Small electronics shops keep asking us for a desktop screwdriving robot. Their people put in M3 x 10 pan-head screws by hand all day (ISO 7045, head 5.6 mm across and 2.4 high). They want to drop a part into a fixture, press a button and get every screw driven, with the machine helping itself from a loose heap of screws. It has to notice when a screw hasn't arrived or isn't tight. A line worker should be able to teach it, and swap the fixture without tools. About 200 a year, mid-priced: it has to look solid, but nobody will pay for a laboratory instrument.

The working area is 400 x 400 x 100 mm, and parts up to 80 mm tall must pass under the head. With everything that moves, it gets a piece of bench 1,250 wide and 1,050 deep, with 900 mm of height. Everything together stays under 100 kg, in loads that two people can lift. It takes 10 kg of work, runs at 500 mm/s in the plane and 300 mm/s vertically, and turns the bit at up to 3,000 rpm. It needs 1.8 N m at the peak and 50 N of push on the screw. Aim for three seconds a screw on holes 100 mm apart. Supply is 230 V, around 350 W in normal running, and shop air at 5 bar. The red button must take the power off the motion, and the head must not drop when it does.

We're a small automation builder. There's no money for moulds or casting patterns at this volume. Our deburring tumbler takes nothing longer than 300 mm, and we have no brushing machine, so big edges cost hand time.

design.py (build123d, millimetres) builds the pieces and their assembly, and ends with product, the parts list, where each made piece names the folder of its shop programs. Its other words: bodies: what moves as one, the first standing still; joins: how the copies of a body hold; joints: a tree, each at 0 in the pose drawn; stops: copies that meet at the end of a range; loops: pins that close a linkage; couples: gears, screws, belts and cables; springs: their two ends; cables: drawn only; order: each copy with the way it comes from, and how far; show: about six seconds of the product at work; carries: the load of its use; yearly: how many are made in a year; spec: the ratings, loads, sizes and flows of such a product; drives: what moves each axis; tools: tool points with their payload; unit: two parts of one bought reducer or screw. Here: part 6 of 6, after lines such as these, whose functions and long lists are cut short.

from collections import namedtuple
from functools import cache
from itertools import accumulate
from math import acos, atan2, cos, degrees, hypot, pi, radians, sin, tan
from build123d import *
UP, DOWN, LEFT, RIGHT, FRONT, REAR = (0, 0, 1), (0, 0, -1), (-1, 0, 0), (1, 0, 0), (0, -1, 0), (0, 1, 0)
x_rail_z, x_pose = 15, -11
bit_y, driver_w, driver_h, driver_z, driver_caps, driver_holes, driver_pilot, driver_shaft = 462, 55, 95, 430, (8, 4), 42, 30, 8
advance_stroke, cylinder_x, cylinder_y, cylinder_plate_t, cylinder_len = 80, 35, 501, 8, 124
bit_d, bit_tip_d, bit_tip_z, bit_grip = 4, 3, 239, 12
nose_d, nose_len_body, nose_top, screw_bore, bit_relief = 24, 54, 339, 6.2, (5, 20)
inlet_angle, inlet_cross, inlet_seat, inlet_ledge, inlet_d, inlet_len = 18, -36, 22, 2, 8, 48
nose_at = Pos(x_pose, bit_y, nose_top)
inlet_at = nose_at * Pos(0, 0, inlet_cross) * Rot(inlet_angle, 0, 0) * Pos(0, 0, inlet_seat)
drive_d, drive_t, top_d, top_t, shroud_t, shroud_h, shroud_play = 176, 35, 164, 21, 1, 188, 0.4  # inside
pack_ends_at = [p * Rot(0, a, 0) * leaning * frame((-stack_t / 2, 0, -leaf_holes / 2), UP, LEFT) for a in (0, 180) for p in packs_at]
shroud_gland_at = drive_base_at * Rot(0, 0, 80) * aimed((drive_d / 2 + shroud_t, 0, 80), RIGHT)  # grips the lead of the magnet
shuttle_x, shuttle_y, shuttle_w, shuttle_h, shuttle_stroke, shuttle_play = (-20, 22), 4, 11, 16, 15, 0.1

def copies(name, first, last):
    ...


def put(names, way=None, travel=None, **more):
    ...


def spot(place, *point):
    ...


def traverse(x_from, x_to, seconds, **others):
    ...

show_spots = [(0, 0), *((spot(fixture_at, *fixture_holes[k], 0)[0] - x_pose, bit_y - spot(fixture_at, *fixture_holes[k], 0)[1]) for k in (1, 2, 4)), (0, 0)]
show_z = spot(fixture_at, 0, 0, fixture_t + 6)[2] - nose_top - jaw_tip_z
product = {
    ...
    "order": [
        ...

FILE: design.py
        {"group": "cylinder", "steps": [
            put(["Cylinder plate-1"]),
            put(["Cylinder-1", "Piston rod-1"], UP, 140),
            put(["Cylinder nut-1"], DOWN, 120),
            put(["Rod nut-1"], DOWN, 30),
            put(["Flow valve-1", "Flow valve-2"], LEFT, 15),
        ]},
        put(["@cylinder"], UP, 130),
        put(["Cylinder plate screw-1", "Cylinder plate screw-2"], UP, 21),
        put(["Regulator body-1", "Regulator knob-1", "Regulator gauge-1", "Regulator bezel-1"], LEFT, 60),
        put(["Filter body-1", "Filter knob-1", "Filter gauge-1", "Filter bezel-1", "Filter bowl-1"], LEFT, 60),
        put([*copies("Regulator screw", 1, 4)], LEFT, 11),
        put(["Valve-1", "Valve coil-1"], LEFT, 60),
        put(["Head valve screw-1", "Head valve screw-2"], LEFT, 27),
        put(["Screw sensor-1"], REAR, 40),
        put(["Screw sensor screw-1", "Screw sensor screw-2"], REAR, 35),
        put(["Sensor grommet-1"], REAR, 12),
        put(["Pendant-1", "Pendant keys-1", "Pendant screen-1"], FRONT, 230),
        put(["Pendant plug-1"], FRONT, 60),
        {"group": "feeder", "steps": [
            put(["Feeder plate-1"]),
            put([*copies("Feeder foot", 1, 4)], DOWN, 60),
            put(["Box tray-1"], UP, 150),
            put(["Bowl controller-1"], UP, 110),
            put(["Bowl controller screw-1", "Bowl controller screw-2"], UP, 17),
            put(["Earth lug-5"], UP, 110),
            put(["Box earth screw-1"], UP, 15),
            put(["Gland-2", "Gland-3"], RIGHT, 15),
            put(["Gland nut-2", "Gland nut-3"], LEFT, 14),
            {"group": "box hood", "steps": [
                put(["Box hood-1"]),
                put(["Clinch nut M3-19", "Clinch nut M3-20"], REAR, 8),
                put(["Hood earth screw-1"], REAR, 13),
                put(["Earth lug-6"], FRONT, 20),
                put(["Earth nut-2"], FRONT, 30),
                put(["Gland-4"], REAR, 60),
                put(["Gland nut-4"], FRONT, 35),
                put(["Mains inlet-2"], FRONT, 60),
                put(["Box inlet screw-1", "Box inlet screw-2"], FRONT, 13),
                put(["Feeder switch-1", "Rocker-2"], FRONT, 60),
                put(["Round plug-1"], FRONT, 60),
                put(["Plug nut-1"], REAR, 35),
                put(["Display-1", "Display window-1"], UP, 60),
                put(["Rate knob-1"], UP, 60),
                put(["Knob nut-1"], DOWN, 35),
            ]},
            put(["@box hood"], UP, 110),
            put([*copies("Box screw", 1, 6)], UP, 13),
            {"group": "bowl drive", "steps": [
                put(["Drive base-1"]),
                put([*copies("Rubber mount", 1, 3)], DOWN, 60),
                put([*copies("Jack stud", 1, 4)], UP, 60),
                put([*copies("Jack nut", 1, 4)], UP, 45),
                put([*copies("Jack nut", 5, 8)], UP, 30),
                put(["Magnet-1"], UP, 60),
                put([*copies("Jack nut", 9, 12)], UP, 12),
                put([*copies("Spring seat", 1, 3)], UP, 60),
                put([*copies("Low seat screw", 1, 6)], UP, 50),
                {"group": "top plate", "steps": [
                    put(["Top plate-1"]),
                    put(["Bowl dowel-1", "Bowl dowel-2"], UP, 20),
                    put([*copies("Spring seat", 4, 6)], DOWN, 60),
                    put([*copies("High seat screw", 1, 6)], DOWN, 50),
                    put(["Armature-1"], DOWN, 60),
                    put(["Armature screw-1", "Armature screw-2"], UP, 35),
                ]},
                put(["@top plate"], UP, 60),
                put(["Spring leaf-1"], FRONT, 60),
                put(["Spring leaf-2"], (0.866, 0.5, 0), 60),
                put(["Spring leaf-3"], (-0.866, 0.5, 0), 60),
                put(["Spring shim-1", "Spring shim-2"], FRONT, 60),
                put(["Spring shim-3", "Spring shim-4"], (0.866, 0.5, 0), 60),
                put(["Spring shim-5", "Spring shim-6"], (-0.866, 0.5, 0), 60),
                put(["Spring leaf-4"], FRONT, 60),
                put(["Spring leaf-5"], (0.866, 0.5, 0), 60),
                put(["Spring leaf-6"], (-0.866, 0.5, 0), 60),
                put(["Spring shim-7", "Spring shim-8"], FRONT, 60),
                put(["Spring shim-9", "Spring shim-10"], (0.866, 0.5, 0), 60),
                put(["Spring shim-11", "Spring shim-12"], (-0.866, 0.5, 0), 60),
                put(["Spring leaf-7"], FRONT, 60),
                put(["Spring leaf-8"], (0.866, 0.5, 0), 60),
                put(["Spring leaf-9"], (-0.866, 0.5, 0), 60),
                *(put([f"Spring clamp-{n}"], list(Plane(end).z_dir), 15) for n, end in enumerate(pack_ends_at, 1)),
                *(put([f"Pack screw-{n}"], list(Plane(end).z_dir), 32) for n, end in enumerate(pack_ends_at, 1)),
            ]},
            put(["@bowl drive"], UP, 60),
            put([*copies("Mount screw", 1, 3)], DOWN, 21),
            {"group": "shroud", "steps": [
                put(["Drive shroud-1"]),
                put(["Shroud nut-1"], path=[list(Plane(shroud_gland_at).z_dir * -20), [0, 0, shroud_h]]),
            ]},
            put(["@shroud"], UP, 200),
            put(["Shroud screw-1"], FRONT, 15),
            put(["Shroud screw-2"], (0.866, 0.5, 0), 15),
            put(["Shroud screw-3"], (-0.866, 0.5, 0), 15),
            put(["Gland-5"], list(Plane(shroud_gland_at).z_dir), 20),
            {"group": "bowl", "steps": [
                put(["Bowl floor-1"]),
                put(["Bowl hub-1"], UP, 60),
                put(["Bowl cone-1"], UP, 60),
                put(["Bowl wall a-1"], FRONT, 180),
                put(["Bowl wall b-1"], REAR, 180),
                put(["Bowl wall c-1"], FRONT, 180),
                put(["Bowl ramp a-1"], UP, 130),
                put(["Bowl wall d-1"], REAR, 180),
                put(["Bowl ramp b-1"], UP, 130),
                put(["Bowl wall e-1"], FRONT, 180),
                put(["Bowl ramp c-1"], UP, 130),
                put(["Bowl wall f-1"], REAR, 180),
                put(["Bowl ramp d-1"], UP, 130),
                put(["Bowl wall g-1"], FRONT, 180),
                put(["Bowl ramp e-1"], UP, 130),
                put(["Bowl wall h-1"], REAR, 180),
                put(["Bowl ramp f-1"], UP, 130),
                put(["Bowl wall i-1"], FRONT, 180),
                put(["Bowl ramp g-1"], UP, 130),
                put(["Inner outlet rail-1"], UP, 130),
                put(["Outer outlet rail-1"], UP, 130),
                put(["Apron-1"], UP, 60),
                put(["Wiper-1"], UP, 60),
                put(["Return blade-1"], (-0.0872, -0.9962, 0), 130),
                put(["Bowl band-1"], DOWN, 100),
                put(["Chute-1"], UP, 60),
                put(["Selector-1"], UP, 60),
            ]},
            put(["@bowl"], UP, 60),
            put(["Bowl screw-1"], UP, 45),
            {"group": "stand", "steps": [
                put(["Stand plate-1"]),
                put(["Post-1", "Post-2"], DOWN, 60),
                put([*copies("Post top screw", 1, 4)], UP, 30),
                put(["Valve-2", "Valve coil-2"], DOWN, 60),
                put(["Escapement valve screw-1", "Escapement valve screw-2"], DOWN, 30),
                put(["Blow valve-1", "Blow valve coil-1"], DOWN, 60),
                put(["Blow valve screw-1", "Blow valve screw-2"], UP, 21),
                put(["Linear vibrator-1"], UP, 60),
                put(["Vibrator screw-1", "Vibrator screw-2"], UP, 21),
                put([*copies("Track shim", 1, 4)], UP, 15),
                put(["Track base-1"], UP, 60),
                put([*copies("Track base screw", 1, 4)], UP, 30),
                put(["Track rail-1", "Track rail-2"], UP, 60),
                put([*copies("Left rail screw", 1, 3)], UP, 21),
                put([*copies("Strip spacer", 1, 3)], UP, 60),
                put(["Hold-down strip-1"], UP, 60),
                put([*copies("Right rail screw", 1, 3)], UP, 25),
                put(["Escapement leg-1", "Escapement leg-2"], UP, 60),
                put([*copies("Escapement foot screw", 1, 4)], UP, 15),
                {"group": "escapement", "steps": [
                    put(["Escapement housing-1"]),
                    put(["Spout-1"], DOWN, 60),
                    put(["Hose clamp-2"], DOWN, 12),
                    put(["Blast elbow-1"], FRONT, 60),
                    put(["Shuttle-1"], UP, 60),
                    put(["Shuttle nut-1"], UP, 30),
                    put(["Pusher-1", "Pusher rod-1"], LEFT, 60),
                    put(["Pusher screw-1", "Pusher screw-2"], LEFT, 45),
                    put(["Pusher flow valve-1", "Pusher flow valve-2"], FRONT, 15),
                    put(["Escapement cover-1"], UP, 60),
                    put(["Escapement cover screw-1", "Escapement cover screw-2"], UP, 13),
                ]},
                put(["@escapement"], FRONT, 60),
                put(["Escapement side screw-1", "Escapement side screw-2"], LEFT, 15),
                put(["Escapement side screw-3", "Escapement side screw-4"], RIGHT, 15),
                put(["Sensor bracket-1"], LEFT, 100),
                put(["Sensor bracket screw-1", "Sensor bracket screw-2"], UP, 15),
                put(["Queue sensor-1"], FRONT, 60),
                put(["Queue sensor screw-1", "Queue sensor screw-2"], FRONT, 19),
            ]},
            put(["@stand"], FRONT, 320),
            put([*copies("Post washer", 1, 4)], DOWN, 15),
            put([*copies("Post foot screw", 1, 4)], DOWN, 30),
        ]},
        put(["@feeder"], LEFT, 100),
    ],
    "show": [
        {"move": {"advance": advance_stroke, "z": 20}, "seconds": 0.5},
        *(beat for n, ((x0, y0), (x, y)) in enumerate(zip(show_spots, show_spots[1:-1]), 1) for beat in (
            *traverse(x0, x, 0.8, y=(y0, y), escapement=(0, shuttle_stroke)),
            {"move": {"z": show_z, "advance": 40, "escapement": 0}, "seconds": 0.4},
            {"move": {"advance": 21, "right jaw": 2.7, "left jaw": 2.7, "spindle": 1440 * n - 1080}, "seconds": 0.25},
            {"move": {"advance": 13, "right jaw": 0, "left jaw": 0, "spindle": 1440 * n}, "seconds": 0.35},
            {"move": {"advance": advance_stroke, "z": 20}, "seconds": 0.4})),
        *traverse(show_spots[-2][0], 0, 0.6, y=(show_spots[-2][1], 0), z=(20, 0), advance=(advance_stroke, 0)),
    ],
    "spec": {
        "grams": 75000,  # an estimate: 50 kg for the robot and 25 kg for the feeder
        "volts": 230, "watts": 350,
        "loads": [{"on": "Bit-1", "newtons": 50, "way": UP, "at": [x_pose, bit_y, bit_tip_z]}, {"joint": "spindle", "newton_metres": 1.8}],
        "flows": [{"of": "air", "bar": 5, "in": spot(inlet_at, 0, 0, inlet_len - 2), "out": spot(nose_at, 0, 0, 2 - nose_len_body), "open": {"advance": advance_stroke}, "bore": 5.7}],
    },
}
